**Background**
A tyre plant moves finished tyres between the floor, inspection stands and a conveyor. Lifting by hand is slow and causes injuries. We need a six-axis industrial arm on a pedestal, with a gripper for tyres lying flat. We build 200 a year.

**Goals**
- Carry 165 kg at the tool flange, gripper included, with its mass centre up to 350 mm beyond the flange.
- Reach 2,655 mm from the column's axis to the wrist centre, all the way round the column.
- Pick a tyre off the floor and set it on a belt 1,500 mm high.
- Turn at 105°/s on the first three axes, 130°/s on the next two and 210°/s on the last.
- Hold a tyre of 816 mm diameter, 278 mm width and 20 kg by its tread only. When open, clear the tread by at least 60 mm.
- Keep hold of the tyre if air or power fails.
- If the control fails at full speed and load, the first three axes must be stopped mechanically.

**Constraints**
- The arm's base stands 550 to 650 mm above the floor, so that it turns above the conveyor's side frames.
- The pedestal stands on concrete, within 1,050 mm square.
- Total mass without tyre is at most 2,100 kg. A fork truck moves the machine whole; its tines are 150 x 60 mm at 460 mm centres.
- The tool flange follows ISO 9409-1-125-6-M10.
- Supplies are 400 V three-phase, through a separate control cabinet, and air at 6 bar.
- The plant is dusty, with some splashing: IP54.

**Design reasoning**

**What 165 kg does at full stretch**

The load weighs 1,619 N. I put J5 215 mm behind the tool flange, so the load's centre lies 565 mm from J5. Holding it takes 1,619 x 0.565 = 915 N m at J5, and as much at J4 when the wrist is bent square.

The wrist centre lies 1,286 mm ahead of J3 and 225 mm above it. The load's lever about J3 is then 1.86 m, or 3.0 kN m. With the forearm and wrist themselves I estimate 4.3 kN m.

J2 sits 312 mm ahead of the column's axis, and the lower arm is 1,075 mm long. Leaning 75° forward and stretched out, J2 carries about 9.5 kN m.

**A spring behind the shoulder**

A 9.5 kN m holding load needs a J2 reducer of twice the 4,900 N m size. A counterweight on a 0.6 m lever would have to weigh about 800 kg, which breaks the 2,100 kg limit. I use a spring can that swings on trunnions 620 mm behind J2 and pulls on a 220 mm crank.

Three nested springs give 83 N/mm. They are fitted 123 mm short of their free length, so they pull 10.2 kN with the arm upright. The full stroke is 202 mm, which gives 27 kN on a 219 mm lever: 5.9 kN m.

The worst case moves to about 30° of lean. There the springs give 13.8 kN x 0.154 m = 2.1 kN m against about 7.0, which leaves roughly 4.85 kN m.

**Where the motors sit**

A parallel linkage could keep the 29 kg J3 motor down at the shoulder. At 30° of lean that saves J2 only 29 x 9.81 x 0.54 = 154 N m, and it adds a rod and its bearings. The motor goes on the elbow.

The wrist motors are different. Three of 11 kg at the wrist would add 33 x 9.81 x 1.286 = 416 N m to J3 and take it past its 4,400 N m rating. They sit on the elbow housing and drive three concentric shafts of 45, 30 and 15 mm through the forearm. The price is three pairs of mitre gears in the wrist, and a controller that corrects J5 and J6 when J4 turns, and J6 when J5 turns.

**Drives, axis by axis**

Large motors give 30 N m and small ones 8 N m, both to 4,000 rpm. The rated torque is the lower of the reducer's rating and motor x ratio x 0.8.

| Axis | Total ratio | Needed | Rated / peak, N m | Speed |
|---|---|---|---|---|
| J1 | 209 | inertia only | 4,900 / 12,250 | 105°/s |
| J2 | 225 | about 4,850 | 4,900 / 12,250 | 105°/s |
| J3 | 219 | about 4,300 | 4,400 / 11,000 | 105°/s |
| J4 | 166 | 915 and the fork's own weight | 980 / 2,000 | 130°/s |
| J5 | 166 | 915 and the fork's own weight | 980 / 2,000 | 130°/s |
| J6 | 110 | inertia only | 490 / 1,000 | 210°/s |

Starts draw on the peak torque. Cycloidal reducers with their own main bearings carry the tilting loads, so the castings meet them at plain pilots and bolt circles.

**Castings for the arm, plate for the pedestal**

At 200 a year, sand casting suits the hollow, ribbed shapes. Base, turret, lower arm, forearm, wrist and spring can are ductile iron. They need draft, core openings, and 3 mm of stock on the machined faces.

The forearm tube is 140 mm outside and 116 mm inside. J3's peak puts 11,000 N m on 142,000 mm³, or 77 MPa. The elbow housing is aluminium A356: in iron the same shape would weigh over two and a half times as much, out at the end of the lower arm.

The pedestal is welded from S235 plate, 610 mm high on a floor plate 940 mm square. Two 200 x 100 x 5 mm tubes take the fork tines. Its top is milled after welding, so the base's four feet bear flat.

**A full turn and still a stop**

A fixed stop on J1 would cost part of the turn by its own width. Here a dog on the turret pushes a slider along a slot in the base, up to 55 mm either side of its middle, and the arm stops at 182° either way.

The slider meets a mild steel tube, 32 x 3 mm. It yields at 273 mm² x 235 MPa = 64 kN, above the drive's 12,250 / 0.295 = 42 kN. In a crash it folds at an estimated 90 kN. J3 has two cups of the same section. J2 has rubber buffers on cast lugs. Tubes and cups are renewed after a crash.

**Holding a tyre by its tread**

Two flat pads would touch a round tyre at one line each and let it swing. Each jaw has two ribbed rollers instead, 133 mm either side of the middle, so four contacts centre the tyre.

One 63 mm air cylinder pulls each jaw: 2,803 mm² x 0.6 MPa = 1,682 N. Racks and a pinion keep the jaws in step. I count on only 1,180 N, 15% lost and friction of 0.25. Four rollers at 527 N then hold 527 N, against the tyre's 196 N. A pilot-operated check valve in each closing port traps the air.

Jaw tops, plates and lugs are welded steel. The frame is an aluminium channel screwed to a milled rail plate.

**Cables and hoses**

Fourteen cables and hoses rise through a 72 mm bore in J1. Four end at the J1 and J2 motors. The other ten loop past J2 and J3 in sleeves and end at the elbow's motors and tool panel. A tool lead and an air hose continue as a 2.6 m twin spiral beside the forearm, through a ring on a welded bracket, to a clamp on the gripper.

**Assembly and service**

Base, J1 reducer and turret are joined upside down, so the reducer's bolts are tightened from above. The unit then goes on the pedestal's two dowels. Next come the J2 reducer and lower arm, and then the spring can, closed in a press and pinned with the arm upright. Elbow, shafts, forearm and wrist follow.

The gripper is built on the bench. Two dowels locate it, and it hangs on four M10 screws and comes off as one. A jack bolt in the can's rear cover holds the rod while its pins come out.

**Check against the brief**

- **165 kg payload:** not shown yet, and to be tested. J2 comes to about 99% of its rating and J3 to 98%, on estimated masses and spring rate, and the hose bracket could take them over. The 83 N/mm also takes a shear modulus of 81,000 MPa; at the 78,500 usual for hot-coiled springs, J2 carries about 66 N m more and passes its rating. It needs stiffer springs, and both sums need the bracket's weight. Then the first arm must be weighed and its holding currents measured. J4 and J5 each have 65 N m left for the fork's own weight, which isn't summed yet. Nor is the gripper's, which may be 145 kg beside the tyre. J2 takes about a second to reach speed when stretched out under full load.
- **Reach 2,655 mm:** met. At J2's 75° limit it is 312 + 1,038 + 1,306 = 2,656 mm. A forearm 6 mm shorter would spare J2 and J3 10 N m, but it would reach only 2,650 mm.
- **All round:** met, ±180°.
- **Floor to belt:** met. The tyre comes within 2 mm of the floor at 1.84 m out. With the arm upright and the forearm level its underside is at 1,817 mm.
- **Speeds:** to be tested under full load. The motors' 4,000 rpm allows 105, 130 and 210°/s. But lifting the load at 30° of lean takes 4,850 N m x 1.83 rad/s = 8.9 kW at J2, and 7.9 kW at J3, which their 5.5 kW motors can give only briefly. Their heating over the plant's cycle must be worked out first.
- **Tyre by its tread, 60 mm clear:** met. Each jaw opens 80 mm, which leaves 76 mm at the rollers.
- **Hold on failure:** missed. The check valves trap the air, but leakage decides how long the grip lasts. The motors' brakes must hold the arm, with 4,850 / 225 = 22 N m at J2, and their rating is yet to be checked. Each jaw needs a rail clamp that closes by spring when the air fails and holds at least 1,180 N. The rails are free between the slides, and the skirts leave a clamp 88 mm of width. Which make fits, how it is fixed to the slide and where it gets its air have still to be worked out.
- **Mechanical stops:** missed at J2, and at J1 and J3 if their drives still push. J1 brings about 4.8 kJ. At 90 kN, 50 mm of folding would take only 4.5 kJ and leave the rest to the slider's friction, so the tubes are 100 mm long and the slot allows 60 mm, which takes 5.4 kJ. That counts on a dead drive: against one still pushing at its peak, J1 needs 4.8 kJ / (90 - 42) kN = 100 mm, and J3's cups are too short as well. Longer crush pieces, or a cut-off that works without the control, must be designed. Bolts 230 mm from the base's middle would lie under the slot's boss, so the nearest stand at 246 mm. At J2 the load alone brings 165 x 2.9² x 1.83² / 2 = 2.3 kJ at full stretch, or 290 kN over a buffer's 8 mm. That is too much for rubber, so J2 needs crush pieces as well. At 90 kN they must fold by 26 mm for the load alone, and further for the arm itself and for a drive still pushing. The cast lugs have to make room for that, and their places and strength have still to be worked out. The wrist has only software limits and rubber pads on its neck, so programs must keep the gripper off the forearm and the bracket.
- **Base height and footprint:** met, 610 mm within 550 to 650, and 940 mm square within 1,050. The pull on the eight M20 anchors remains to be calculated.
- **Mass:** met, about 1,845 kg of the 2,100 allowed, with pedestal and gripper estimated.
- **Fork truck:** missed, for want of a transport brace. The tubes take the tines, with 190 x 90 mm inside, and the machine can be lifted with the arm folded back. With the forearm stretched out level, the mass centre lies about over one tine. A transport brace must pin the arm folded back before the tines go in. The exact pose, the brace's seats on the castings and its load when the truck brakes have still to be worked out. Four of the anchors stand in front of the tube mouths, so the forks go in only while the pedestal is unanchored.
- **Tool flange:** met. Six M10 holes and a 10 mm pin hole lie on a 125 mm circle round an 80 mm pilot.
- **Supplies:** met. The motors run on 400 V through the cabinet, and the grip is worked out at 6 bar.
- **IP54:** to be tested. Gaskets, O-rings and lip seals close the gear and cable rooms; the gripper's rails and racks run open behind skirts.

The first castings of can, forearm and fork should be sectioned, since small voids are likely in their thick places.

The model that follows doesn't have the stiffer springs, J2's crush pieces, the longer ones or the cut-off for J1 and J3, the rail clamps or the transport brace yet, and it can't be released without them.

design.py (build123d, millimetres) builds the pieces and their assembly, and ends with product, the parts list, where each made piece names the folder of its shop programs. Part 1 of 6:

FILE: design.py
"""Six-axis arm of 165 kg payload and 2655 mm reach, on a pedestal, with a tyre gripper."""

from collections import defaultdict
from contextlib import contextmanager
from functools import cache
from math import acos, asin, atan2, cos, degrees, hypot, pi, radians, sin, sqrt, tan
from typing import NamedTuple

from build123d import *


X, Y, Z = Vector(1, 0, 0), Vector(0, 1, 0), Vector(0, 0, 1)

# ---------------------------------------------------------------- axes
PEDESTAL_H = 610
SHOULDER_X, SHOULDER_H = 312, 670  # J2 from J1 and from the base face
ARM_L = 1075  # J2 to J3
FOREARM_RISE, FOREARM_REACH = 225, 1286  # wrist centre from J3
FLANGE_DROP = 215  # tool flange from J5

# ---------------------------------------------------------------- pedestal
FLOOR_SIDE, FLOOR_T, TOP_SIDE, TOP_T, PLATE_CORNER = 940, 30, 735, 40, 25
WALL_T, WALL_FOOT, WALL_LEAN = 12, 380, 5
WALL_SPAN = 680  # crosswise
TOP_SEAT = TOP_T - 1  # where the base stands, the top is milled flat after welding
WALL_H = PEDESTAL_H - FLOOR_T - TOP_SEAT
FORK_TUBE_W, FORK_TUBE_H, FORK_TUBE_WALL, FORK_TUBE_R, FORK_TUBE_X = 200, 100, 5, 8, 230
FORK_TUBE_L = WALL_SPAN + 20
ANCHOR_OUT, ANCHOR_PITCH = 430, 300  # anchor holes

# ---------------------------------------------------------------- base, from its underside
BASE_H, BASE_BODY_H, BASE_FOOT_H, BASE_NECK_D = 214, 163, 32, 478
BASE_FOOT_X = 342
BASE_FOOT_Y, BASE_SIDE_Y, BASE_BOX_Y = 288, 280, 243  # crosswise
BASE_BACK_X = -422
BASE_CEILING, BASE_WELL = 174, 198  # under the reducer
BASE_BOLT_NEAR, BASE_BOLT_FAR = (246, 256), (266, 214)  # lengthwise, crosswise; the near ones clear the J1 stop's boss
BASE_COVER_X, BASE_COVER_Z, BASE_COVER_W, BASE_COVER_H = -37, 88, 266, 150
PANEL_Z, PANEL_W, PANEL_H, PANEL_T = 111, 420, 186, 4
LIFT_PAD_X, LIFT_HOLE_Z = (168, -377), (79, 140)  # pads for the transport brackets
BASE_SILL, BASE_FLOOR_T = 12, 2  # the walls' underside, and the sheet that closes it
J1_OUTLET_ANGLE, J1_OUTLET_R, J1_SUMP_R, J1_SUMP_Z = 22.5, 252, 156, 186  # between two of the reducer's bolts
J1_STOP_R, J1_STOP_TRAVEL, J1_STOP_FOOT, J1_STOP_W, J1_STOP_SUNK, J1_STOP_POST, J1_STOP_T = 295, 55, 90, 45, 44, 40, 30
J1_DOG_W, J1_DOG_L, J1_DOG_H, J1_DOG_FOOT, J1_DOG_SUNK, J1_DOG_OVERLAP = 50, 130, 59, 29, 8, 27
KEEPER_L, KEEPER_W, KEEPER_T = 434, 112, 15
CRUSH_D, CRUSH_WALL, CRUSH_TUBE_L, CRUSH_SEAT_L = 32, 3, 100, 12  # the stops' tubes, which fold in a crash

# ---------------------------------------------------------------- turret, from its underside
J1_REDUCER_H = 69
TURRET_Z = PEDESTAL_H + BASE_H + J1_REDUCER_H
BARREL_Z = PEDESTAL_H + SHOULDER_H - TURRET_Z
TURRET_FLANGE_D, TURRET_FLANGE_T, TURRET_RING_D = 565, 27, 470
DECK_UNDER, DECK_TOP, DECK_BACK, DECK_FRONT = 91, 107, -234, 361
KNEE_RIBS, DECK_GUSSETS = (-63, -21, 21, 63), (150, 210, 270)  # y of the ribs under the barrel; x of the gussets on its near side
BARREL_R, RECESS_D, RECESS_BOSS_D = 227, 430, 318
BARREL_NEAR, BARREL_FAR, TURRET_PARTING, J2_MOTOR_Y = -120, 100, 30, 3  # crosswise
J1_PAD_Z, J1_MOTOR_ANGLE = 213, 260
J1_MASTERING, J2_MASTERING = 195, 81  # angles of the mastering holes
EAR_Y, SUPPORT_T = 30, 45  # the walls that carry the balancer
GLAND_D, GLAND_Z = 88, DECK_TOP + 28  # where the harness leaves the turret's deck

# ---------------------------------------------------------------- lower arm, from J2
ARM_FRONT, ARM_BACK, ARM_TOP_R, ARM_EDGE, J2_POCKET_R, J3_POCKET_R = 193, -53, 162, 18, 160, 142
ARM_PARTING, ARM_OUTER, ARM_TOP_OUTER, CLAMP_Y = 230, 300, 285, 320  # crosswise
J2_FACE_Y, J2_FLOOR_Y, J3_FACE_Y, J3_FLOOR_Y = 145, 175, 190, 215  # crosswise
ARM_WALL, ARM_SPIGOT_D, CLEVIS_HALF, CLEVIS_GAP = 11, 130, 62, 50
CLAMP_X, CLAMP_HEIGHTS, CLAMP_SPAN = 70, (340, 680), 130
ARM_RIM_W, ARM_RIM_H, ARM_STEP_Y = 8, 3, 170
ARM_LUGS, ARM_LUG_R, ARM_LUG_Y = ((39, 53.5), (74.5, 87.5)), (237, 316), 48  # the J2 stop lugs: angles, radii, end face
ARM_PLATE_X, ARM_PLATE_Y, ARM_PLATE_W, ARM_PLATE_H, ARM_PLATE_T = 95, 310, 140, 270, 3

# ---------------------------------------------------------------- harness
CABLE_PITCH, BUNDLE_LIFT = 13, 20  # between cables; of row 0 over a clamp's bed
CABLE_ROWS = {1: (7, 7, 7, 7, 8), 0: (9, 9, 15, 9, 7), -1: (7, 15, 0, 15, 7)}  # diameters in columns -2 to 2; row -1 ends at the turret

# ---------------------------------------------------------------- balancer, from its trunnions
TRUNNION_BACK, CRANK = 620, 220  # from J2
BALANCER_Y = ARM_PARTING
ROD_PIN_X = TRUNNION_BACK - CRANK
CAN_D, CAN_BACK, CAN_FRONT, CAN_PLATE_T, CAN_CORNER = 286, -186, 265, 64, 68
CAN_BORE, CAN_BOSS_Y, PIN_D, PIN_BUSH_D = 258, 151, 40, 48
ROD_D, ROD_BACK, ROD_FRONT, ROD_BUSH_D = 30, -181, 374, 45
SPRING_BACK, SPRING_FITTED, SPRING_FREE, SPRING_DISC_T, SPRING_STEP = -151, 457, 580, 12, 5
SPRINGS = {"Outer spring": (245, 24, 7), "Middle spring": (180, 18, 9.5), "Inner spring": (135, 13, 13)}  # outside, wire, active coils
SPRING_GRADE = "61SiCr7, 1750 MPa"  # peeled bar to EN 10089, tempered after coiling, shot-peened and preset

# ---------------------------------------------------------------- elbow, from J3
ELBOW_R, ELBOW_FRONT, ELBOW_TOP, MOTOR_PLATE_X, GEAR_ROOM_X = 195, 262, 340, 134, 156
J3_MOTOR_Y, ELBOW_PARTING, ELBOW_NEAR, ELBOW_FAR = 60, 72, -135, 150  # crosswise
TOOL_PANEL_Y, TOOL_PANEL_W, TOOL_PANEL_H = -35, 130, 124
J3_RANGE, OVERTRAVEL = (-70, 180), 2  # the stops stand this many degrees beyond the controller's limits
J3_STOP_Y, J3_STOP_T, BUFFER_D, BUFFER_T, CRUSH_CUP_L, CRUSH_CUP_FLOOR = 170, 50, 44, 8, 36, 6

# ---------------------------------------------------------------- forearm, from its root
FOREARM_L, FOREARM_D, ROOT_FLANGE_D, ROOT_FLANGE_T, END_FLANGE_D = 737, 140, 270, 22, 208
FOREARM_PADS, FOREARM_PAD_TOP, PAD_HOLE_Y = (165, 335, 505), 81, 15
FOREARM_SPIGOT_D, FOREARM_WALL_X, FOREARM_WAY_D = 158, 668, 52

# ---------------------------------------------------------------- wrist, from its centre
NECK_BACK, NECK_FLANGE_D, NECK_FLANGE_T, NECK_D = -205, 180, 21, 104
HEAD_R, HEAD_NEAR, HEAD_FAR = 58, -52, 60
FORK_RING_R, FORK_FOOT, CASE_HALF = 106, -150, 61
FORK_NEAR, FORK_INNER_NEAR, FORK_INNER_FAR, CASE_FLOOR, FORK_FAR = -82, -57, 63, 77, 107  # crosswise
GEAR_COVER_T, J6_FLANGE_T = 10, 27

# ---------------------------------------------------------------- gearing
J1_MODULE, J1_PINION_TEETH, CENTRE_TEETH = 3, 24, 88
MODULE, SIDE_TEETH, SYNC_TEETH = 2, 46, 30
WRIST_TEETH = {"J4": (24, 70), "J5": (24, 70), "J6": (32, 62)}  # pinion, wheel
BACKLASH = 0.1
J1_CENTRES = J1_MODULE * (J1_PINION_TEETH + CENTRE_TEETH) / 2
WRIST_CENTRES = MODULE * sum(WRIST_TEETH["J4"]) / 2
CROSS_DROP = MODULE * SIDE_TEETH
WRIST_MOTOR_ANGLES = {"J4": 225, "J5": 135, "J6": 45}  # about the forearm's axis, from +y
GEAR_PLANES, GEAR_FACE = {"J6": 160, "J5": 179, "J4": 198}, 16  # from J3
PINION_START, PINION_END = 140, 214
RATIOS = {"J1": 57, "J2": 225, "J3": 219, "J4": 57, "J5": 57, "J6": 57}  # of the reducers alone
LARGE_MITRE = dict(module=2.5, teeth=24, face=10, bore=30, hub=50, front=43, back=70)  # 21.5 N m at J5's rating
SMALL_MITRE = dict(module=2, teeth=22, face=10, bore=15, hub=30, front=18, back=36)  # 10.7 N m at J6's rating
MITRE_TRIM = 1.2  # off both corners of the tips, so that a small mitre passes a large one on its way in
SPLINES = {"J5": (0.6, 48), "J6": (0.6, 23)}  # module, teeth; at the peak torque half of the teeth bear 8 and 22 MPa
SPLINE_PLAY, HOB_RUN_OUT = 0.06, 10  # the play comes off the sliding shafts' tips and flanks

# ---------------------------------------------------------------- hose bracket, from the wrist centre
BRACKET_T, BRACKET_TUBE, BRACKET_WALL, BRACKET_RIB_T = 40, 35, 3, 6
BRACKET_Y, RING_POST_Y = 222, 166  # crosswise
BRACKET_FRONT, BOOM_BACK, BOOM_RIB_L, BOOM_RIB_H, BRACKET_POST_H = -380, -497, 305, 91, 60
RING_D, RING_TUBE, RING_Z, RING_POST_D, RING_POST_FOOT, RING_CLAMP_T = 300, 28, 200, 32, 110, 47

# ---------------------------------------------------------------- gripper, from the tool flange
ADAPTER_D, ADAPTER_T, MOUNT_D, MOUNT_T, GUIDE_D, GUIDE_T = 300, 20, 305, 10, 366, 8
BEAM_L, BEAM_H, BEAM_WALL = 936, 60, 10
BEAM_W, RAIL_PLATE_W, RAIL_Y, JAW_W = 200, 330, 125, 320  # crosswise
RAIL_PLATE_L, RAIL_PLATE_T, RAIL_L, RAIL_H, RAIL_PITCH = 960, 15, 940, 45, 80
SKIRT_T, SKIRT_H, SKIRT_LIP, SKIRT_GAP, SKIRT_SCREW_PITCH = 2, 82, 30, 4, 127
BEAM_TOP = -ADAPTER_T - MOUNT_T
RAIL_PLATE_TOP = BEAM_TOP - BEAM_H
RAIL_SEAT = RAIL_PLATE_TOP - RAIL_PLATE_T
SLIDE_TOP, SLIDE_T, SLIDE_IN, SLIDE_OUT = RAIL_SEAT - RAIL_H, 30, 226, 454
JAW_TOP_T, JAW_TOP_IN, JAW_X, JAW_T, JAW_H = 10, 242, 460, 15, 262
JAW_ROOT = SLIDE_TOP - SLIDE_T - JAW_TOP_T
GUSSET_L, GUSSET_TOE, GUSSET_H = 176, 117, 54
JAW_LEG = 80  # crosswise
TYRE_D, TYRE_W, TYRE_TOP = 816, 278, -270
ROLLER_D, ROLLER_L, ROLLER_X, ROLLER_TOP, ROLLER_RIBS, LUG_T, SHIM_T = 52, 156, 412, -275, 12, 20, 1
ROLLER_Y = sqrt((TYRE_D / 2 + ROLLER_D / 2 - 1) ** 2 - ROLLER_X**2)  # the ribs sink 1 into the tread
CARRIAGE_X, CYLINDER_X, JAW_SQUEEZE, JAW_OPEN, CYLINDER_Z = 330, 251, 20, 80, -82
CYLINDER_FOOT_T, DRIVE_LUG_T, RACK_SIDE, RACK_IN, RACK_OUT = 15, 40, 20, -104, 295

# ---------------------------------------------------------------- standards
DRAFT, STOCK = 1, 3  # of sand castings
TORCH_BREAK, EDGE_BREAK = 0.5, 0.3  # on pieces too large to tumble: torch-cut edges; laser-cut, sawn and milled ones
HUB = {15: 14.99, 30: 29.98, 45: 44.98, 100: 99.98}  # shaft: bore of the keyed hub that is pressed on it
BEARINGS = {"6002": (15, 32, 9), "6302": (15, 42, 13), "6006": (30, 55, 13), "6008": (40, 68, 15), "6010": (50, 80, 16), "6909": (45, 68, 12), "6910": (50, 72, 12), "6824": (120, 150, 16)}
SEALED = ("6002", "6302", "6006", "6909")  # the others run in their room's grease
NEEDLE_BEARING_BORE, NEEDLE_BEARING_OD, NEEDLE_BEARING_L = 15, 21, 12  # drawn cup HK1512
NEEDLE_BEARING_NEEDLE, NEEDLE_BEARING_N, NEEDLE_BEARING_WALL = 2, 20, 1.0
BEARING_FIT, DOWEL_FIT = 0.01, 0.03  # mean interference of k5 journals and N6 seats; of dowels
JOURNAL = {bore: bore + BEARING_FIT for bore, _, _ in BEARINGS.values()}
HOUSING = {code: outside for code, (_, outside, _) in BEARINGS.items()}  # H7: a ring that stands still can slide
SEALS = {"Pipe seal": (80, 100, 10), "Wrist seal": (50, 72, 8), "Neck seal": (50, 80, 8), "Quill seal": (15, 26, 7), "Forearm seal": (45, 62, 8), "J4 hub seal": (60, 80, 8), "J5 hub seal": (42, 55, 8), "J6 hub seal": (30, 42, 7)}  # DIN 3760
CIRCLIPS = {15: (1, 14.3, 1.1, 2.2, 3.6), 30: (1.5, 28.6, 1.6, 3.5, 5), 50: (2, 47, 2.15, 5.1, 6.9), 32: (1.2, 33.7, 1.3, 3.2, 5.4), 80: (2.5, 83.5, 2.65, 7, 8.5)}  # DIN 471 and 472: thickness, groove, its width, band, lug
SHIMS = {15: (21, 0.5), 30: (42, 1)}  # DIN 988: outside, nominal thickness
FOAM_T, FOAM_SQUEEZED = 3, 2
O_RING_CORD, O_RING_ROOM = 2.5, 2
PITCH = {3: 0.5, 4: 0.7, 5: 0.8, 6: 1, 8: 1.25, 10: 1.5, 12: 1.75, 16: 2, 20: 2.5}
CLEARANCE = {3: 3.4, 4: 4.5, 5: 5.5, 6: 6.6, 8: 9, 10: 11, 12: 13.5, 16: 17.5, 20: 24}
CAP_HEAD = {3: (5.5, 2.5), 4: (7, 3), 5: (8.5, 4), 6: (10, 5), 8: (13, 6), 10: (16, 8), 12: (18, 10), 16: (24, 14)}
KEYS = {15: (5, 3, 2.3), 24: (8, 4, 3.3), 30: (8, 4, 3.3), 35: (10, 5, 3.3), 45: (8, 4, 3.3), 100: (12, 5, 3.3)}  # shaft: width, depth in shaft, in hub


# ================================================================ ways of drawing
def facing(at, out, along=None):
    """The plane of a face through at, looking along out."""
    out = Vector(out)
    return Plane(at, x_dir=along or (Y if abs(out.X) > 0.99 else X), z_dir=out)


def behind(plane, depth):
    """The face that lies depth behind this one and looks the other way."""
    return Plane(plane.offset(-depth).origin, x_dir=plane.x_dir, z_dir=-plane.z_dir)


def polar(r, angle):
    return (r * cos(radians(angle)), r * sin(radians(angle)))


def circle_of(count, d, start=0):
    return [polar(d / 2, start + 360 * k / count) for k in range(count)]


def grid_of(us, vs):
    return [(u, v) for u in us for v in vs]


def corners_of(u, v):
    return [(u, v), (-u, v), (-u, -v), (u, -v)]


def clusters_of(count, d, pitch, start=0):
    """Three groups of bolts, as they stand between the cranks of a cycloidal reducer."""
    return [polar(d / 2, start + 120 * g + pitch * (k - (count - 1) / 2)) for g in range(3) for k in range(count)]


def mirrored(half):
    """Corners on one side of the u axis, followed by their mirror images."""
    return half + [(c[0], -c[1], *c[2:]) for c in reversed(half)]


def belt(*circles):
    """The outline that runs anticlockwise round circles (u, v, r); r < 0 is a hollow bend, r = 0 a sharp corner."""
    runs = []
    for (u0, v0, r0), (u1, v1, r1) in zip(circles, circles[1:] + circles[:1]):
        heading = atan2(v1 - v0, u1 - u0) + asin((r0 - r1) / hypot(u1 - u0, v1 - v0))
        out = Vector(sin(heading), -cos(heading))
        runs.append((Vector(u0, v0) + out * r0, Vector(u1, v1) + out * r1))
    edges = []
    for (start, end), (onward, _) in zip(runs, runs[1:] + runs[:1]):
        edges.append(Edge.make_line(start, end))
        if (onward - end).length > 1e-6:
            edges.append(Edge.make_tangent_arc(end, end - start, onward))
    return Face(Wire(edges))


def outline(*corners):
    """A polygon of corners (u, v) or (u, v, radius)."""
    if sum(a[0] * b[1] - b[0] * a[1] for a, b in zip(corners, corners[1:] + corners[:1])) < 0:
        corners = corners[::-1]
    circles = []
    for before, corner, after in zip(corners[-1:] + corners[:-1], corners, corners[1:] + corners[:1]):
        here = Vector(corner[:2])
        back, on = (Vector(before[:2]) - here).normalized(), (Vector(after[:2]) - here).normalized()
        r = corner[2] if len(corner) > 2 else 0
        centre = here + (back + on).normalized() * (r / sin(acos(back.dot(on)) / 2)) if r else here
        circles.append((centre.X, centre.Y, r if on.cross(back).Z > 0 else -r))
    return belt(*circles)


def rectangle(u0, u1, v0, v1, r=0):
    return outline((u0, v0, r), (u1, v0, r), (u1, v1, r), (u0, v1, r))


def oblong(w, h, r=0, at=(0, 0)):
    return rectangle(at[0] - w / 2, at[0] + w / 2, at[1] - h / 2, at[1] + h / 2, r)


def octagon(across, flat):
    a, f = across / 2, flat / 2
    return outline(*mirrored([(a, f), (f, a), (-f, a), (-a, f)]))


def disc(d, at=(0, 0)):
    return Face(Wire.make_circle(d / 2, Plane((*at, 0))))


def grown(sketch, by):
    return Face(sketch.outer_wire().offset_2d(by))


def prism(sketch, axis, start, end, draft=0, edge=0):
    """The sketch drawn from start to end along X (as y, z), Y (as x, z) or Z, narrowing by draft, its far edge rounded."""
    height = abs(end - start)
    solid = Solid.extrude_taper(sketch, Z * height, draft) if draft else Solid.extrude(sketch, Z * height)
    if edge:
        solid = solid.fillet(edge, solid.faces().sort_by(Axis.Z)[-1].edges())
    plane = Plane.YZ if axis == X else Plane.XZ if axis == Y else Plane.XY
    if plane.z_dir.dot(axis) * (end - start) < 0:
        solid = solid.mirror(Plane.XY)
    return Pos(axis * start) * plane.location * solid


def spun(sketch, axis=Z, at=(0, 0, 0)):
    """The sketch (radius, height) revolved about that axis."""
    return facing(at, axis).location * Solid.revolve(Plane.XZ * sketch, 360, Axis.Z)


def pad(sketch, axis, start, end, draft=0, edge=0):
    add(prism(sketch, axis, start, end, draft, edge))


def pocket(sketch, axis, start, end, draft=0, edge=0):
    add(prism(sketch, axis, start, end, draft, edge), mode=Mode.SUBTRACT)


def cut(*features):
    """Takes holes, seats and faces out of the piece that is being built."""
    if features:
        add([solid for feature in features for solid in feature.solids()], mode=Mode.SUBTRACT)


class Holes(NamedTuple):
    """Like holes in one face: drilled d to depth, then tapped, reamed, counterbored or countersunk."""

    plane: Plane
    spots: list
    d: float
    depth: float
    thread: float = 0
    thread_depth: float = 0
    pitch: float = 0
    sink_d: float = 0
    sink_depth: float = 0  # 0 with a sink_d: a countersink
    reamed: bool = False

    def mouths(self, lift=0):
        return [self.plane.location * Pos(u, v, lift) for u, v in self.spots]

    def solids(self):
        r, rim = self.d / 2, self.sink_d / 2
        side = [(r, 0)]
        if self.thread:
            side = [(self.thread / 2, 0), (self.thread / 2, -self.thread_depth), (r, -self.thread_depth)]
        elif self.sink_depth:
            side = [(rim, 0), (rim, -self.sink_depth), (r, -self.sink_depth)]
        elif rim:
            side = [(rim, 0), (r, r - rim)]
        hole = spun(outline((0, 0), *side, (r, -self.depth), (0, -self.depth - 0.3 * self.d)))
        return [mouth * hole for mouth in self.mouths()]


def tapped(plane, spots, m, depth, pitch=0, through=False):
    pitch = pitch or PITCH[m]
    return Holes(plane, spots, round(m - pitch, 1), depth + (0.5 if through else 3 * pitch), m, depth, pitch)


def clear(plane, spots, m, depth, counterbore=0, countersunk=False):
    sink = CAP_HEAD[m][0] + (1 if m < 12 else 2) if counterbore else round(2.24 * m, 1) if countersunk else 0
    return Holes(plane, spots, CLEARANCE[m], depth + 0.5, sink_d=sink, sink_depth=counterbore)


class Seat(NamedTuple):
    """A bored seat with its lead-in; rough is the hole that is there before."""

    plane: Plane
    d: float
    depth: float
    rough: float = 0
    lead: float = 0.5

    def solids(self):
        r = self.d / 2
        mouth = [(r + self.lead, 0), (r, -self.lead)] if self.lead else [(r, 0)]
        return [self.plane.location * spun(outline((0, 0), *mouth, (r, -self.depth), (0, -self.depth)))]


class Groove(NamedTuple):
    """An O-ring's groove in a face, d outside."""

    plane: Plane
    d: float
    depth: float = O_RING_ROOM

    def solids(self):
        return [self.plane.location * spun(rectangle(self.d / 2 - 1.3 * O_RING_CORD, self.d / 2, -self.depth, 0))]


class Land(NamedTuple):
    """A round face milled flat out to d: from an opening of inner, or round a spigot that stays standing."""

    plane: Plane
    d: float
    inner: float = 0
    stock: float = STOCK + 1
    spigot: bool = False

    def solids(self):
        r = self.inner / 2 if self.spigot else 0
        return [self.plane.location * spun(rectangle(r, self.d / 2, 0, self.stock))]


class Flat(NamedTuple):
    """An oblong face milled flat."""

    plane: Plane
    w: float
    h: float
    stock: float = STOCK + 1
    corner: float = 0

    def solids(self):
        return [self.plane.location * prism(oblong(self.w, self.h, self.corner), Z, 0, self.stock)]


class Keyseat(NamedTuple):
    """The seat of a DIN 6885 A key, on the +x side of a shaft along z."""

    shaft: float
    middle: float
    length: float

    @property
    def plane(self):
        return facing((self.shaft / 2 - KEYS[self.shaft][1], 0, self.middle), X, Z)

    def solids(self):
        return [self.plane.location * make_key(self.shaft, self.length)]


class Recess(NamedTuple):
    """A groove round z, from the diameter face to the diameter floor."""

    face: float
    floor: float
    start: float
    end: float
    plane: Plane = Plane.XY

    def solids(self):
        return [self.plane.location * spun(rectangle(self.face - self.floor / 2, self.floor / 2, self.start, self.end))]


def circlip_groove(size, z, way):
    """The groove of a circlip that bears at z and lies on that side of it."""
    _, floor, width, *_ = CIRCLIPS[size]
    return Recess(size, floor, *sorted((z, z + way * width)))


def mastering(at, out):
    """One of an axis's two holes; the pins of the mastering gauge enter both only at zero."""
    return Holes(facing(at, out), CENTRE, 6, 8, reamed=True)


class Round(NamedTuple):
    """A turned shape along z from start: steps (diameter, up to z), or (diameter, diameter, up to z) for a cone."""

    start: float
    outside: list
    inside: list = ()
    edge: float = 0.5  # lead-in on each outer corner
    grooves: list = ()

    def corners(self):
        """(radius, z) up the outside and down the inside."""
        sides = []
        for steps in (self.outside, self.inside or [(0, self.outside[-1][-1])]):
            z, side = self.start, []
            for step in steps:
                side += [p for p in ((step[0] / 2, z), (step[-2] / 2, step[-1])) if p not in side]
                z = step[-1]
            sides.append(side)
        loop, out = sides[0] + sides[1][::-1], []
        for a, b, c in zip(loop[-1:] + loop[:-1], loop, loop[1:] + loop[:1]):
            back, on = Vector(a) - Vector(b), Vector(c) - Vector(b)
            if self.edge and b[0] and on.normalized().cross(back.normalized()).Z > 0.999:
                lead = min(self.edge, 0.4 * back.length, 0.4 * on.length)
                out += [tuple(Vector(b) + way.normalized() * lead)[:2] for way in (back, on)]
            else:
                out.append(b)
        return out

    def solid(self):
        plain = spun(outline(*self.corners()))
        return plain.cut(*[solid for groove in self.grooves for solid in groove.solids()]) if self.grooves else plain


class Spur(NamedTuple):
    """Hobbed 20 degree teeth from start to end on a turned blank, keyed to a shaft of that size."""

    blank: Round
    module: float
    teeth: int
    start: float
    end: float
    shaft: float = 0


class Splined(NamedTuple):
    """Hobbed involute splines from start to end along z, centred on their tips; thinning is what they lack of half a pitch."""

    module: float
    teeth: int
    start: float
    end: float
    thinning: float = BACKLASH

    def run_out(self):
        """The groove behind them, for the hob."""
        return Recess(tip_d(self.teeth, self.module), round(self.module * (self.teeth - 2.7), 1), self.start - HOB_RUN_OUT, self.start)

    def solids(self):
        return [prism(gap, Z, self.start, self.end) for gap in tooth_gaps(self.module, self.teeth, self.thinning)]


class Bent(NamedTuple):
    """Sheet of thickness t, bent square with inside radius t at the corners of its middle line (x, z); width along y."""

    line: list
    t: float
    width: float

    def solid(self):
        points = [Vector(p) for p in self.line]
        lefts = [Z.cross(b - a).normalized() for a, b in zip(points, points[1:])]
        sides = []
        for sign in (1, -1):
            half = sign * self.t / 2
            side = [tuple(points[0] + lefts[0] * half)[:2]]
            for p, a, b in zip(points[1:], lefts, lefts[1:]):
                side.append((*tuple(p + (a + b) * half)[:2], self.t if a.cross(b).Z * sign > 0 else 2 * self.t))
            sides.append(side + [tuple(points[-1] + lefts[-1] * half)[:2]])
        return prism(outline(*sides[0], *sides[1][::-1]), Y, -self.width / 2, self.width / 2)


class Plate(NamedTuple):
    """A piece cut from plate, standing on z = 0: its outline, windows cut with it, and what is drilled or milled after."""

    sketch: Face
    t: float
    windows: list = ()
    cuts: list = ()
    edge: float = 0  # break round the outline and the windows, on both faces


def turned(shape, *features):
    with BuildPart() as piece:
        add(shape.solid())
        cut(*features)
    return piece.part


def from_plate(plate):
    with BuildPart() as piece:
        with BuildSketch():
            add(plate.sketch)
            for window in plate.windows:
                add(window, mode=Mode.SUBTRACT)
        extrude(amount=plate.t)
        if plate.edge:
            rims = [wire for face in piece.faces().filter_by(Axis.Z) for wire in face.wires() if wire.length > pi * CLEARANCE[20]]  # no screw holes
            chamfer([edge for rim in rims for edge in rim.edges()], plate.edge)
        cut(*plate.cuts)
    return piece.part


def screw_windows(spots, m):
    return [disc(CLEARANCE[m], spot) for spot in spots]


def top(z):
    return Plane.XY.offset(z)


def bottom(z=0):
    return facing((0, 0, z), -Z)


def keyway(shaft):
    width, _, depth = KEYS[shaft]
    return rectangle(0, shaft / 2 + depth, -width / 2, width / 2)


def fitted_key(shaft):
    """The key that comes in a bought shaft."""
    width, _, depth = KEYS[shaft]
    return rectangle(shaft / 2 - 2, shaft / 2 + depth - 0.3, -width / 2, width / 2)


def half_tooth(module, teeth, r, backlash=BACKLASH):
    """Half the angle that an involute tooth fills at radius r."""
    involute = lambda angle: tan(angle) - angle
    base = module * teeth / 2 * cos(radians(20))
    return (pi / 2 - backlash / module) / teeth + involute(radians(20)) - involute(acos(min(base / r, 1)))


def tooth_gap(module, teeth, backlash=BACKLASH):
    """The gap that follows the tooth on +x."""
    pitch = module * teeth / 2
    root, tip = pitch - 1.25 * module, pitch + module + 0.1
    foot = max(root, pitch * cos(radians(20)))
    at = lambda r, side: Vector(polar(r, degrees(pi / teeth + side * (pi / teeth - half_tooth(module, teeth, r, backlash)))))
    edges = [Edge.make_line(at(root, -1), at(root, 1)), Edge.make_three_point_arc(at(tip, -1), at(tip, 0), at(tip, 1))]
    for side in (-1, 1):
        edges.append(Edge.make_three_point_arc(at(foot, side), at((foot + tip) / 2, side), at(tip, side)))
        if foot > root:
            edges.append(Edge.make_line(at(root, side), at(foot, side)))
    return Face(Wire(edges))


def tooth_gaps(module, teeth, backlash=BACKLASH):
    gap = tooth_gap(module, teeth, backlash)
    return [Rot(0, 0, 360 * k / teeth) * gap for k in range(teeth)]


def spur_gear(gear):
    with BuildPart() as piece:
        add(gear.blank.solid())
        extrude([Pos(0, 0, gear.start) * gap for gap in tooth_gaps(gear.module, gear.teeth)], gear.end - gear.start, dir=Z, mode=Mode.SUBTRACT)
        if gear.shaft:
            pocket(keyway(gear.shaft), Z, gear.blank.start, gear.blank.outside[-1][-1])
    return piece.part


def tip_d(teeth, module=MODULE):
    return module * (teeth + 2)


# ================================================================ bolt patterns that two pieces share
BASE_BOLTS = corners_of(*BASE_BOLT_NEAR) + corners_of(*BASE_BOLT_FAR)
BASE_DOWELS = [(305, 245), (-305, -245)]
J1_CASE_BOLTS, J1_OUTPUT_BOLTS, PIPE_BOLTS = circle_of(16, 400, 11.25), circle_of(18, 315), circle_of(4, 102, 45)
J2_CASE_BOLTS, J3_CASE_BOLTS = circle_of(24, 346), circle_of(16, 303)
J2_OUTER_BOLTS, J2_INNER_BOLTS = clusters_of(7, 248, 10.5), clusters_of(2, 184, 18)
J3_OUTER_BOLTS, J3_INNER_BOLTS = clusters_of(6, 226, 12.5), clusters_of(2, 172, 19)
LARGE_MOTOR_BOLTS, SMALL_MOTOR_BOLTS = circle_of(4, 200, 45), circle_of(4, 145, 45)
LARGE_MOTOR_SEAT, SMALL_MOTOR_SEAT = 114.3, 110  # H7, as are the reducers' seats
ROOT_BOLTS, J4_CASE_BOLTS, NECK_BOLTS = circle_of(16, 240, 11.25), circle_of(12, 192, 15), circle_of(16, 160, 11.25)
J5_CASE_BOLTS, J5_COVER_BOLTS = circle_of(12, 192, 15), circle_of(8, 156, 35)
J5_CARRIER_BOLTS, SLEEVE_BOLTS = clusters_of(5, 94, 19), circle_of(4, 68, 45)
J6_CASE_BOLTS = corners_of(72, 45) + corners_of(45, 70)
J6_OUTPUT_BOLTS = clusters_of(2, 114, 17, 60) + clusters_of(2, 100, 18)
TOOL_BOLTS, TOOL_DOWEL, TOOL_PILOT = circle_of(6, 125, 30), [(62.5, 0)], 80  # ISO 9409-1-125-6-M10
CAN_BOLTS, CAN_COVER_BOLTS, PIN_BOLTS = circle_of(4, 304, 45), circle_of(4, 120, 45), circle_of(4, 68, 45)
BASE_COVER_BOLTS, PANEL_BOLTS = corners_of(123, 64), grid_of((-198, 0, 198), (-82, 82))
TOOL_PANEL_BOLTS = corners_of(56, 53)
CLAMP_BOLTS = [(-CLAMP_SPAN / 2, 0), (CLAMP_SPAN / 2, 0)]
GEAR_COVER_BOLTS = corners_of(45, CROSS_DROP / 2 + 42) + [(50, 0), (-50, 0)]
CENTRE = [(0, 0)]


# ================================================================ base
BASE_PLAN = mirrored([(338, 150, 12), (275, 150, 12), (197, 228, 12), (197, BASE_SIDE_Y, 12), (-185, BASE_SIDE_Y, 12), (-215, 190, 12), (-292, 190, 12), (-345, BASE_BOX_Y - 6, 12), (-400, BASE_BOX_Y - 6, 12)])
BASE_ROOM = mirrored([(320, 133, 20), (268, 133, 20), (180, 221, 20), (180, 262, 20), (-172, 262, 20), (-202, 173, 20), (-330, 173, 20)])
BASE_BOX = mirrored([(-288, 186, 14), (-345, BASE_BOX_Y, 14), (BASE_BACK_X, BASE_BOX_Y, 14)])
BASE_SIDE = facing((BASE_COVER_X, -BASE_SIDE_Y - 2, BASE_COVER_Z), -Y)
BASE_BACK = facing((BASE_BACK_X, 0, PANEL_Z), -X)
BASE_FEET = corners_of((BASE_FOOT_X + 180) / 2, (BASE_FOOT_Y + 175) / 2)
BASE_CLAMP_HOLES = Holes(top(BASE_WELL - 2), circle_of(6, 270), 9, 30)  # they clamp the casting on the mill, and are then plugged
BASE_WELL_PLUGS = tapped(bottom(BASE_CEILING - 2), BASE_CLAMP_HOLES.spots, 10, 10, pitch=1)
BASE_ROOF = BASE_BODY_H - 17
BASE_CLAMP_TAPS = tapped(facing((-250, -30, BASE_ROOF - CABLE_PITCH), -Z, Y), CLAMP_BOLTS, 8, 12)
BASE_EARTH_TAP = tapped(facing((-280, -135, BASE_ROOF - 6), -Z, -X), CENTRE, 6, 11)  # masked when painting
BASE_PIPE_TAPS = tapped(top(BASE_WELL), PIPE_BOLTS, 6, 12)
BASE_COVER_TAPS = tapped(BASE_SIDE, BASE_COVER_BOLTS, 6, 12)
BASE_PANEL_TAPS = tapped(BASE_BACK, PANEL_BOLTS, 6, 12)
BASE_WINDOW, PANEL_WINDOW = oblong(BASE_COVER_W - 44, BASE_COVER_H - 54, 16, (0, -4)), oblong(340, 142, 16)
BASE_FLOOR_TAPS = tapped(bottom(BASE_SILL), mirrored([(328, 55), (295, 141), (222, 191), (135, 270), (0, 270), (-135, 270), (-240, 181), (-338, 135), (-338, 45)]), 5, 10)
J1_STOP_FACE = facing((0, J1_STOP_R, BASE_H), Z)
J1_STOP_END = J1_STOP_FOOT / 2 + J1_STOP_TRAVEL + CRUSH_TUBE_L
CRUSH_ROOM = (J1_STOP_SUNK - CRUSH_D) / 2  # over and under a tube, for its folds
CRUSH_SEATS = Flat(J1_STOP_FACE.offset(CRUSH_ROOM - J1_STOP_SUNK), 2 * J1_STOP_END, J1_STOP_W + 0.1, J1_STOP_SUNK - CRUSH_ROOM, corner=7)
J1_STOP_SLOT = Flat(J1_STOP_FACE.offset(-J1_STOP_SUNK), 2 * (J1_STOP_END - CRUSH_SEAT_L), CRUSH_SEATS.h, CRUSH_ROOM, corner=10)
CRUSH_SCREW_IN = CRUSH_SEAT_L / 2 + 1
BASE_CRUSH_TAPS = tapped(CRUSH_SEATS.plane, grid_of((CRUSH_SCREW_IN - J1_STOP_END, J1_STOP_END - CRUSH_SCREW_IN), [0]), 5, 10)
BASE_KEEPER_TAPS = tapped(J1_STOP_FACE, grid_of((-160, -55, 0, 55, 160), (-37, 37)), 12, 23)
J1_STOP_BOSS_Y = (200, J1_STOP_R + KEEPER_W / 2 + 3)
BASE_STOP_CUTS = [Flat(facing((0, sum(J1_STOP_BOSS_Y) / 2, BASE_H), Z), KEEPER_L + 10, J1_STOP_BOSS_Y[1] - J1_STOP_BOSS_Y[0] + 4), CRUSH_SEATS, J1_STOP_SLOT, BASE_KEEPER_TAPS]
# J1's grease goes in at the turret's deck, down through the reducer into the well, and out by this hole from the well's sump
J1_OUTLET = tapped(facing((*polar(J1_OUTLET_R, J1_OUTLET_ANGLE), J1_SUMP_Z + 6), polar(1, J1_OUTLET_ANGLE), Z), CENTRE, 10, 11, pitch=1)._replace(depth=J1_OUTLET_R - J1_SUMP_R - 18)
BASE_CUTS = [
    *[Flat(facing((x, y, 0), -Z), BASE_FOOT_X - 180, BASE_FOOT_Y - 175) for x, y in BASE_FEET],
    clear(bottom(BASE_CEILING - 2), J1_CASE_BOLTS, 16, BASE_H - BASE_CEILING + 6, counterbore=2),
    Holes(bottom(), [(x, -y) for x, y in BASE_DOWELS], 16, 22, reamed=True),
    Land(top(BASE_H), BASE_NECK_D + 4, 350),
    Seat(top(BASE_H), 370, 8, rough=352),
    Land(top(BASE_WELL), 134, 70),
    Seat(top(BASE_WELL), 90, 6, rough=72),
    BASE_PIPE_TAPS,
]
BASE_BOLT_HOLES = Holes(top(BASE_FOOT_H + 2), BASE_BOLTS, CLEARANCE[20], BASE_FOOT_H + 3, sink_d=40, sink_depth=2)
BASE_JIG_HOLES = [
    BASE_WELL_PLUGS,
    J1_OUTLET,
    BASE_CRUSH_TAPS,
    BASE_CLAMP_TAPS,
    BASE_EARTH_TAP,
    BASE_COVER_TAPS,
    BASE_PANEL_TAPS,
    BASE_FLOOR_TAPS,
    mastering((*polar(320, J1_MASTERING), BASE_H - 4), Z),
    *[tapped(facing((x, side * (y + 6), 0), Y * side, Z), [(z, 0) for z in LIFT_HOLE_Z], 12, 12) for x, y in zip(LIFT_PAD_X, (BASE_SIDE_Y, BASE_BOX_Y)) for side in (1, -1)],
]


@cache
def base_casting():
    neck = BASE_NECK_D / 2
    with BuildPart() as base:
        pad(outline(*mirrored([(BASE_FOOT_X, BASE_FOOT_Y - 22), (BASE_FOOT_X - 22, BASE_FOOT_Y), (22 - BASE_FOOT_X, BASE_FOOT_Y), (-BASE_FOOT_X, BASE_FOOT_Y - 22)])), Z, -STOCK, BASE_FOOT_H + 2, DRAFT)
        pocket(oblong(360, 700), Z, -STOCK, BASE_FOOT_H + 2)
        pocket(oblong(700, 350), Z, -STOCK, BASE_SILL)  # only the four feet bear
        pocket(grown(outline(*BASE_ROOM), 20), Z, -STOCK, BASE_SILL)
        pad(outline(*BASE_PLAN), Z, BASE_SILL, BASE_BODY_H, DRAFT, edge=6)
        add(spun(outline((0, 150), (262, 150), (262, BASE_BODY_H + 1), (neck + 1, 190, 30), (neck, BASE_H + STOCK), (0, BASE_H + STOCK))))
        pad(outline(*BASE_BOX), Z, BASE_SILL, BASE_H - 4, edge=8)  # connector box
        pad(rectangle(-KEEPER_L / 2 - 3, KEEPER_L / 2 + 3, *J1_STOP_BOSS_Y, 10), Z, BASE_ROOF + 6, BASE_H + STOCK, DRAFT)  # boss of the J1 stop
        pad(Rot(0, 0, J1_OUTLET_ANGLE) * rectangle(neck - 14, J1_OUTLET_R, -14, 14, 4), Z, BASE_BODY_H, BASE_H - 7, DRAFT)  # boss of the grease outlet
        pad(oblong(BASE_COVER_W + 4, BASE_COVER_H + 2, 6, (BASE_COVER_X, BASE_COVER_Z)), Y, -BASE_SIDE_Y + 16, -BASE_SIDE_Y - 2)
        for x, y in zip(LIFT_PAD_X, (BASE_SIDE_Y, BASE_BOX_Y)):
            for side in (1, -1):
                pad(rectangle(x - 22, x + 22, 28, 158, 6), Y, side * (y - 12), side * (y + 6), edge=3)
        pocket(outline(*BASE_ROOM), Z, -STOCK, BASE_ROOF, 2, edge=10)
        for mouth in BASE_CLAMP_TAPS.mouths() + BASE_EARTH_TAP.mouths():
            x, y, z = mouth.position
            pad(disc(26, (x, y)), Z, BASE_ROOF + 1, z, 3)
        pocket(disc(440), Z, BASE_BODY_H - 20, BASE_CEILING - 2, 2, edge=5)
        pocket(disc(356), Z, BASE_H + STOCK, BASE_WELL - 2, 3, edge=5)
        pocket(disc(40, polar(J1_SUMP_R, J1_OUTLET_ANGLE)), Z, BASE_WELL + 2, J1_SUMP_Z, 3)
        pad(disc(130), Z, BASE_WELL - 4, BASE_WELL + STOCK, 3)
        pocket(disc(76), Z, BASE_WELL + STOCK, BASE_CEILING - 4, 2)
        pocket(Pos(0, PANEL_Z) * PANEL_WINDOW, X, BASE_BACK_X, -310, edge=8)
        pocket(outline(*mirrored([(-312, 184, 8), (-352, BASE_BOX_Y - 19, 8), (BASE_BACK_X + 18, BASE_BOX_Y - 19, 8)])), Z, BASE_SILL + 16, BASE_H - 22)
        pocket(Pos(BASE_COVER_X, BASE_COVER_Z) * BASE_WINDOW, Y, -BASE_SIDE_Y - 2, -BASE_SIDE_Y + 30)
    return base.part


def make_base():
    with BuildPart() as base:
        add(base_casting())
        cut(BASE_CLAMP_HOLES, *BASE_CUTS, BASE_BOLT_HOLES, *BASE_STOP_CUTS, *BASE_JIG_HOLES)
    return base.part


# ================================================================ turret
SHOULDER = (SHOULDER_X, BARREL_Z)
TRUNNION = (SHOULDER_X - TRUNNION_BACK, BARREL_Z)
SUPPORT_Y = 2 * BALANCER_Y - EAR_Y - SUPPORT_T
J1_MOTOR_AT = polar(J1_CENTRES, J1_MOTOR_ANGLE)
J1_MOTOR_FACE = facing((*J1_MOTOR_AT, J1_PAD_Z), Z)
J2_MOTOR_FACE = facing((SHOULDER_X, J2_MOTOR_Y, BARREL_Z), -Y)
J2_CASE_FACE = facing((SHOULDER_X, BARREL_FAR, BARREL_Z), Y)
TRUNNION_FACES = [facing((TRUNNION[0], EAR_Y - 2, BARREL_Z), -Y), facing((TRUNNION[0], SUPPORT_Y + SUPPORT_T + 2, BARREL_Z), Y)]
CENTRE_BEARING_Z = 69
FRONT_STOP, REAR_STOP, STOP_R, STOP_Y = -38, 149, 262, 68  # angles of the stop faces about J2


def about_shoulder(r, angle, *radius):
    u, v = polar(r, angle)
    return (SHOULDER_X + u, BARREL_Z + v, *radius)


def stop_face(angle, toward):
    """The drafted face of a J2 stop, where its buffer sits."""
    x, z = about_shoulder(STOP_R, angle)
    nx, nz = polar(1, angle + toward * 90)
    out = Vector(nx, 0, nz)
    spot = Vector(x, STOP_Y, z) - out * (STOP_Y - TURRET_PARTING) * tan(radians(DRAFT))
    return facing(spot, out + Y * tan(radians(DRAFT)), out.cross(Y))


TURRET_CLAMP_HOLES = [  # they only clamp the casting on the mill
    Holes(top(TURRET_FLANGE_T), [polar(268, a) for a in (158, 188, 202)], 9, TURRET_FLANGE_T),
    Holes(top(DECK_TOP), grid_of((-163, -101, -39, 23), [350]), 9, DECK_TOP - DECK_UNDER + 1),
    Holes(facing((0, TURRET_PARTING + 10, 0), Y), grid_of((-90, -30, 30), (-400, -450)), 9, 40),
]
J2_WALL_PLUGS = tapped(J2_MOTOR_FACE, circle_of(4, 156, 45), 10, 11, pitch=1)  # they close four more clamping holes, under the motor
J2_WALL_HOLES = Holes(J2_MOTOR_FACE.offset(STOCK), J2_WALL_PLUGS.spots, 9, 39)
TURRET_J1_TAPS = tapped(bottom(), J1_OUTPUT_BOLTS, 16, 33, through=True)
TURRET_J1_MOTOR_TAPS = tapped(J1_MOTOR_FACE, LARGE_MOTOR_BOLTS, 12, 22, through=True)
TURRET_J2_MOTOR_TAPS = tapped(J2_MOTOR_FACE, LARGE_MOTOR_BOLTS, 12, 19)
TURRET_J2_TAPS = tapped(J2_CASE_FACE, J2_CASE_BOLTS, 12, 24)
TURRET_PIN_TAPS = [tapped(face, PIN_BOLTS, 6, 14) for face in TRUNNION_FACES]
TURRET_STOP_TAPS = [tapped(stop_face(FRONT_STOP, 1), CENTRE, 10, 16), tapped(stop_face(REAR_STOP, -1), CENTRE, 10, 16)]
TURRET_CLAMP_TAPS = tapped(facing((0, 170, DECK_TOP), Z), CLAMP_BOLTS, 8, 11)
J1_DOG_FACE = facing((0, -J1_STOP_R, 0), -Z)
J1_DOG_POCKET = Flat(J1_DOG_FACE.offset(-J1_DOG_SUNK), J1_DOG_L + 0.1, J1_DOG_W + 0.1, J1_DOG_SUNK, corner=7)  # its ends take the blow
TURRET_DOG_TAPS = tapped(J1_DOG_POCKET.plane, corners_of(46, 12), 12, TURRET_FLANGE_T - J1_DOG_SUNK + 1, through=True)
TURRET_GREASE = [  # inlet and vent of J1, whose outlet is in the base; inlet and outlet of J2
    tapped(top(DECK_TOP), [(-150, -90), (-150, 90)], 10, 23, pitch=1, through=True),
    tapped(J2_MOTOR_FACE, [(128, 0), (-128, 0)], 10, 33, pitch=1, through=True),
]
J2_MOTOR_SEAT = Seat(J2_MOTOR_FACE, LARGE_MOTOR_SEAT, 6, rough=92)
PIPE_SEAL_SEAT = Seat(bottom(CENTRE_BEARING_Z + 19), SEALS["Pipe seal"][1], 11, rough=86)

TURRET_CUTS = [
    Land(bottom(), 360, 266),
    Flat(J1_DOG_FACE, J1_DOG_L + 46, J1_DOG_W + 26),
    J1_DOG_POCKET,
    TURRET_DOG_TAPS,
    Seat(bottom(), 280, 33, rough=272),
    TURRET_J1_TAPS,
    Seat(bottom(CENTRE_BEARING_Z), HOUSING["6824"], 16.3, rough=140),  # 0.3 of end play
    Flat(facing(J1_MOTOR_FACE.origin, Z, Y), 178, 178),
    Seat(J1_MOTOR_FACE, LARGE_MOTOR_SEAT, 6, rough=86),
    TURRET_J1_MOTOR_TAPS,
    PIPE_SEAL_SEAT,
    Land(J2_CASE_FACE, 384, 300),
    Seat(J2_CASE_FACE, 325, 16, rough=302),
    TURRET_J2_TAPS,
    Land(J2_MOTOR_FACE, RECESS_BOSS_D + 4, 90),
    J2_MOTOR_SEAT,
    TURRET_J2_MOTOR_TAPS,
    *[Land(face, 96) for face in TRUNNION_FACES],
    *[Seat(face, PIN_D, SUPPORT_T + 3) for face in TRUNNION_FACES],
    *TURRET_PIN_TAPS,
]
J2_MASTERING_WAY = Plane.XZ.from_local_coords(polar(1, J2_MASTERING))
TURRET_MASTERING = [mastering((*polar(268, J1_MASTERING), TURRET_FLANGE_T), Z), mastering(Vector(SHOULDER_X, 10, BARREL_Z) + J2_MASTERING_WAY * (BARREL_R + 4), J2_MASTERING_WAY)]
TURRET_JIG_HOLES = [*TURRET_STOP_TAPS, *TURRET_GREASE, J2_WALL_PLUGS, TURRET_CLAMP_TAPS, *TURRET_MASTERING]


@cache
def turret_casting():
    parting, sunk, far = TURRET_PARTING, DECK_TOP - 10, SUPPORT_Y + SUPPORT_T
    barrel = belt((SHOULDER_X - BARREL_R + 16, sunk + 12, 16), (DECK_FRONT - 24, sunk + 12, 16), (*SHOULDER, BARREL_R))
    wall = outline((DECK_BACK, sunk, 8), (200, sunk, 8), (225, 597, 8), (-11, 510, 40), (-165, 510, 8), (-282, 261, 8), (DECK_BACK, 185, 40))
    ear = belt((*TRUNNION, 48), (-224, 150, 10), (-150, 500, 10), (-272, 492, 18))
    support = belt((DECK_BACK + 8, DECK_UNDER + 8, 8), (120, DECK_UNDER + 8, 8), (38, 204, 90), (*TRUNNION, 48), (DECK_BACK - 40, 135, -40))
    deck = outline((DECK_BACK, far - 8), (DECK_BACK, -187, 10), (-186, -238, 10), (100, -238, 10), (190, -205, 10), (329, -150, 10), (DECK_FRONT, -118, 10), (DECK_FRONT, 118, 10), (128, 300, 40), (128, far - 8))
    with BuildPart() as turret:
        flange, ring = TURRET_FLANGE_D / 2, TURRET_RING_D / 2 - 2
        add(spun(outline((0, -STOCK), (176, -STOCK), (178, 2), (flange, 2, 3), (flange, TURRET_FLANGE_T, 4), (ring, TURRET_FLANGE_T, 6), (ring, sunk), (0, sunk))))
        pad(deck, Z, DECK_UNDER, DECK_TOP)
        pad(disc(GLAND_D + 18), Z, DECK_TOP - 1, GLAND_Z)  # collar of the harness gland
        lobe = -J1_STOP_R - J1_DOG_W / 2 - 14
        pad(outline((-160, -220), (-95, lobe, 20), (95, lobe, 20), (160, -220)), Z, 2, TURRET_FLANGE_T)  # lobe for the J1 dog
        pad(oblong(J1_DOG_L + 40, J1_DOG_W + 20, 12, (0, -J1_STOP_R)), Z, 4, -STOCK, 3)
        pad(rectangle(101, 186, -244, -195, 6), Z, DECK_UNDER - 11, DECK_TOP)  # pad for a transport bracket
        for toe, y, half in ((250, 0, 122), *[(272, y, 9) for y in KNEE_RIBS]):  # knee under the barrel, and its ribs
            pad(outline((180, TURRET_FLANGE_T - 2), (toe - 2, TURRET_FLANGE_T - 2), (toe + 60, DECK_UNDER + 2), (180, DECK_UNDER + 2)), Y, y - half, y + half)
        slope = prism(outline((BARREL_NEAR + 6, sunk), (BARREL_NEAR + 6, DECK_TOP + 56), (BARREL_NEAR - 46, sunk)), X, 0, DECK_FRONT)
        for x in DECK_GUSSETS:
            add(slope & prism(rectangle(x - 8, x + 8, sunk, DECK_TOP + 60), Y, BARREL_NEAR + 6, BARREL_NEAR - 50, 2))
        for x in range(-132, 129, 62):  # ribs under the balancer's deck
            pad(outline((185, TURRET_FLANGE_T - 2), (240, TURRET_FLANGE_T - 2), (far - 30, DECK_UNDER + 2), (185, DECK_UNDER + 2)), X, x - 10, x + 10)
        pad(barrel, Y, parting, BARREL_NEAR, DRAFT, edge=4)
        pad(barrel, Y, parting, BARREL_FAR - 2, DRAFT, edge=6)
        pad(disc(380, SHOULDER), Y, BARREL_FAR - 4, BARREL_FAR + STOCK, 3)
        pad(Pos(*SHOULDER) * Rot(0, 0, 65) * rectangle(BARREL_R - 26, BARREL_R - 10, -20, 20, 4), Y, BARREL_FAR - 4, BARREL_FAR + 16, 3)  # lengthens the hold in the mill's V-blocks
        pad(Pos(*SHOULDER) * Rot(0, 0, J2_MASTERING) * rectangle(BARREL_R - 8, BARREL_R + 4, -14, 14, 2), Y, parting, -10, DRAFT)  # mastering boss
        pad(wall, Y, parting, parting - 25, DRAFT, edge=5)
        pad(wall, Y, parting, parting + 10, DRAFT, edge=5)
        pad(ear, Y, EAR_Y, EAR_Y + SUPPORT_T, DRAFT, edge=5)
        pad(support, Y, SUPPORT_Y, far, DRAFT, edge=5)
        for y, way, front in ((parting - 25, -1, -100), (parting + 10, 1, -80), (SUPPORT_Y, -1, 120)):  # fillets at the walls' feet
            pad(outline((y - way, DECK_TOP - 1), (y + 13 * way, DECK_TOP - 1), (y + 13 * way, DECK_TOP), (y, DECK_TOP, 12), (y, DECK_TOP + 13), (y - way, DECK_TOP + 13)), X, DECK_BACK + 6, front)
        pad(disc(88, TRUNNION), Y, EAR_Y, EAR_Y - 2 - STOCK, 3)
        pad(disc(88, TRUNNION), Y, far - 8, far + 2 + STOCK, 3)
        for x in (-170, 70):  # datum pads
            pad(disc(50, (x, 150)), Y, far - 2, far + 2, 3)
        lug = outline(about_shoulder(200, FRONT_STOP, 6), about_shoulder(302, FRONT_STOP, 12), about_shoulder(304, -44, 12), (DECK_FRONT - 10, DECK_TOP + 4, 6))
        pad(lug, Y, parting, 95, DRAFT, edge=4)
        pad(lug, Y, parting, 20, DRAFT, edge=4)
        pad(outline(about_shoulder(205, REAR_STOP, 6), about_shoulder(292, REAR_STOP, 6), about_shoulder(284, 158, 6), about_shoulder(205, 172, 6)), Y, parting, 95, DRAFT, edge=4)
        pad(oblong(122, 122, 16, J1_MOTOR_AT), Z, sunk, J1_PAD_Z - 20)
        pad(oblong(176, 176, 12, J1_MOTOR_AT), Z, J1_PAD_Z - 21, J1_PAD_Z + STOCK)
        rim, boss, face = RECESS_D / 2, RECESS_BOSS_D / 2, J2_MOTOR_Y - STOCK
        recess = outline((0, BARREL_NEAR - 1), (rim, BARREL_NEAR - 1), (rim - 10, 55, 12), (boss + 12, 55, 12), (boss, face), (0, face))
        add(spun(recess, Y, (SHOULDER_X, 0, BARREL_Z)), mode=Mode.SUBTRACT)
        pocket(disc(308, SHOULDER), Y, BARREL_FAR + STOCK, BARREL_FAR - 18, 3)  # J2 gear room
        pocket(disc(296, SHOULDER), Y, BARREL_FAR - 18, 35, 2, edge=4)
        pocket(disc(98, SHOULDER), Y, face - 1, 36, 3)
        pocket(disc(274), Z, -STOCK, 34)  # J1 gear room
        add(spun(outline((0, 32), (214, 32, 6), (214, DECK_TOP - 22, 6), (92, DECK_TOP - 22, 5), (90, CENTRE_BEARING_Z), (71, CENTRE_BEARING_Z), (71, CENTRE_BEARING_Z + 19), (0, CENTRE_BEARING_Z + 19))), mode=Mode.SUBTRACT)
        pocket(outline((200, 40), (250, 40, 5), (286, 78, 5), (200, 78)), Y, -100, 100)
        pocket(disc(88, J1_MOTOR_AT), Z, 60, J1_PAD_Z + STOCK)
        pocket(disc(GLAND_D), Z, 60, GLAND_Z)
        pocket(outline((-75, GLAND_Z), (56, GLAND_Z), (56, GLAND_Z + 90, 30), (-75, GLAND_Z + 90, 30)), Y, -10, 50)  # the harness's way
        hollow = outline((104, 70), (200, 70), (200, DECK_TOP + 2), (300, DECK_TOP + 2), (300, 300), (104, 300)) - disc(2 * BARREL_R, SHOULDER)
        pocket(hollow.face(), Y, -88, 78)
    return turret.part


def make_turret():
    with BuildPart() as turret:
        add(turret_casting())
        cut(*TURRET_CLAMP_HOLES, J2_WALL_HOLES, *TURRET_CUTS, *TURRET_JIG_HOLES)
    return turret.part


# ================================================================ lower arm
ARM_SIDE = [(0, 0, ARM_FRONT), (ARM_FRONT - 1000, 760, 1000), (0, ARM_L, ARM_TOP_R), (ARM_BACK - 400, 725, -400), (ARM_BACK - 420, 390, -420)]
ARM_FACES = [
    [(ARM_OUTER, -250), (ARM_OUTER, 379, 400), (312, 905, 40), (ARM_TOP_OUTER, 935, 40), (ARM_TOP_OUTER, 1300)],
    [(105, -250), (105, 318, 170), (160, 725, 170), (160, 1300)],
]
ARM_J2_FACE, ARM_J3_FACE = facing((0, J2_FACE_Y, 0), -Y), facing((0, J3_FACE_Y, ARM_L), -Y, -Z)
ARM_J2_FLOOR, ARM_J3_FLOOR = behind(ARM_J2_FACE, J2_FLOOR_Y - J2_FACE_Y + 2), behind(ARM_J3_FACE, J3_FLOOR_Y - J3_FACE_Y + 2)
ARM_PIN_FACE = facing((-CRANK, BALANCER_Y + CLEVIS_HALF + 2, 0), Y)
ARM_CORE_HOLES, ARM_CORE_HOLE_D = (440, 680), 60  # in the rear wall
ARM_PIN_TAPS = tapped(ARM_PIN_FACE, PIN_BOLTS, 6, 14)
ARM_CLAMP_TAPS = [tapped(facing((CLAMP_X, CLAMP_Y, z), Y, -X), CLAMP_BOLTS, 8, 12) for z in CLAMP_HEIGHTS]
ARM_GREASE = [tapped(floor.offset(8), [(0, 16), (0, -16)], 10, 10, pitch=1) for floor in (ARM_J2_FLOOR, ARM_J3_FLOOR)]  # outlets
ARM_CLAMP_HOLES = [Holes(plug.plane, plug.spots, 9, 55) for plug in ARM_GREASE]
ARM_CUTS = [
    Land(ARM_J2_FACE, 304, 104),
    Seat(ARM_J2_FACE, ARM_SPIGOT_D, 8, rough=106),
    Land(ARM_J3_FACE, 270, 104),
    Seat(ARM_J3_FACE, ARM_SPIGOT_D, 8, rough=106),
    clear(ARM_J2_FLOOR, J2_OUTER_BOLTS, 12, 36, counterbore=2),
    clear(ARM_J2_FLOOR, J2_INNER_BOLTS, 16, 36, counterbore=2),
    clear(ARM_J3_FLOOR, J3_OUTER_BOLTS, 12, 31, counterbore=2),
    clear(ARM_J3_FLOOR, J3_INNER_BOLTS, 16, 31, counterbore=2),
    Land(ARM_PIN_FACE, 102, stock=8),
    Seat(ARM_PIN_FACE, PIN_D, 2 * CLEVIS_HALF + 3),
]
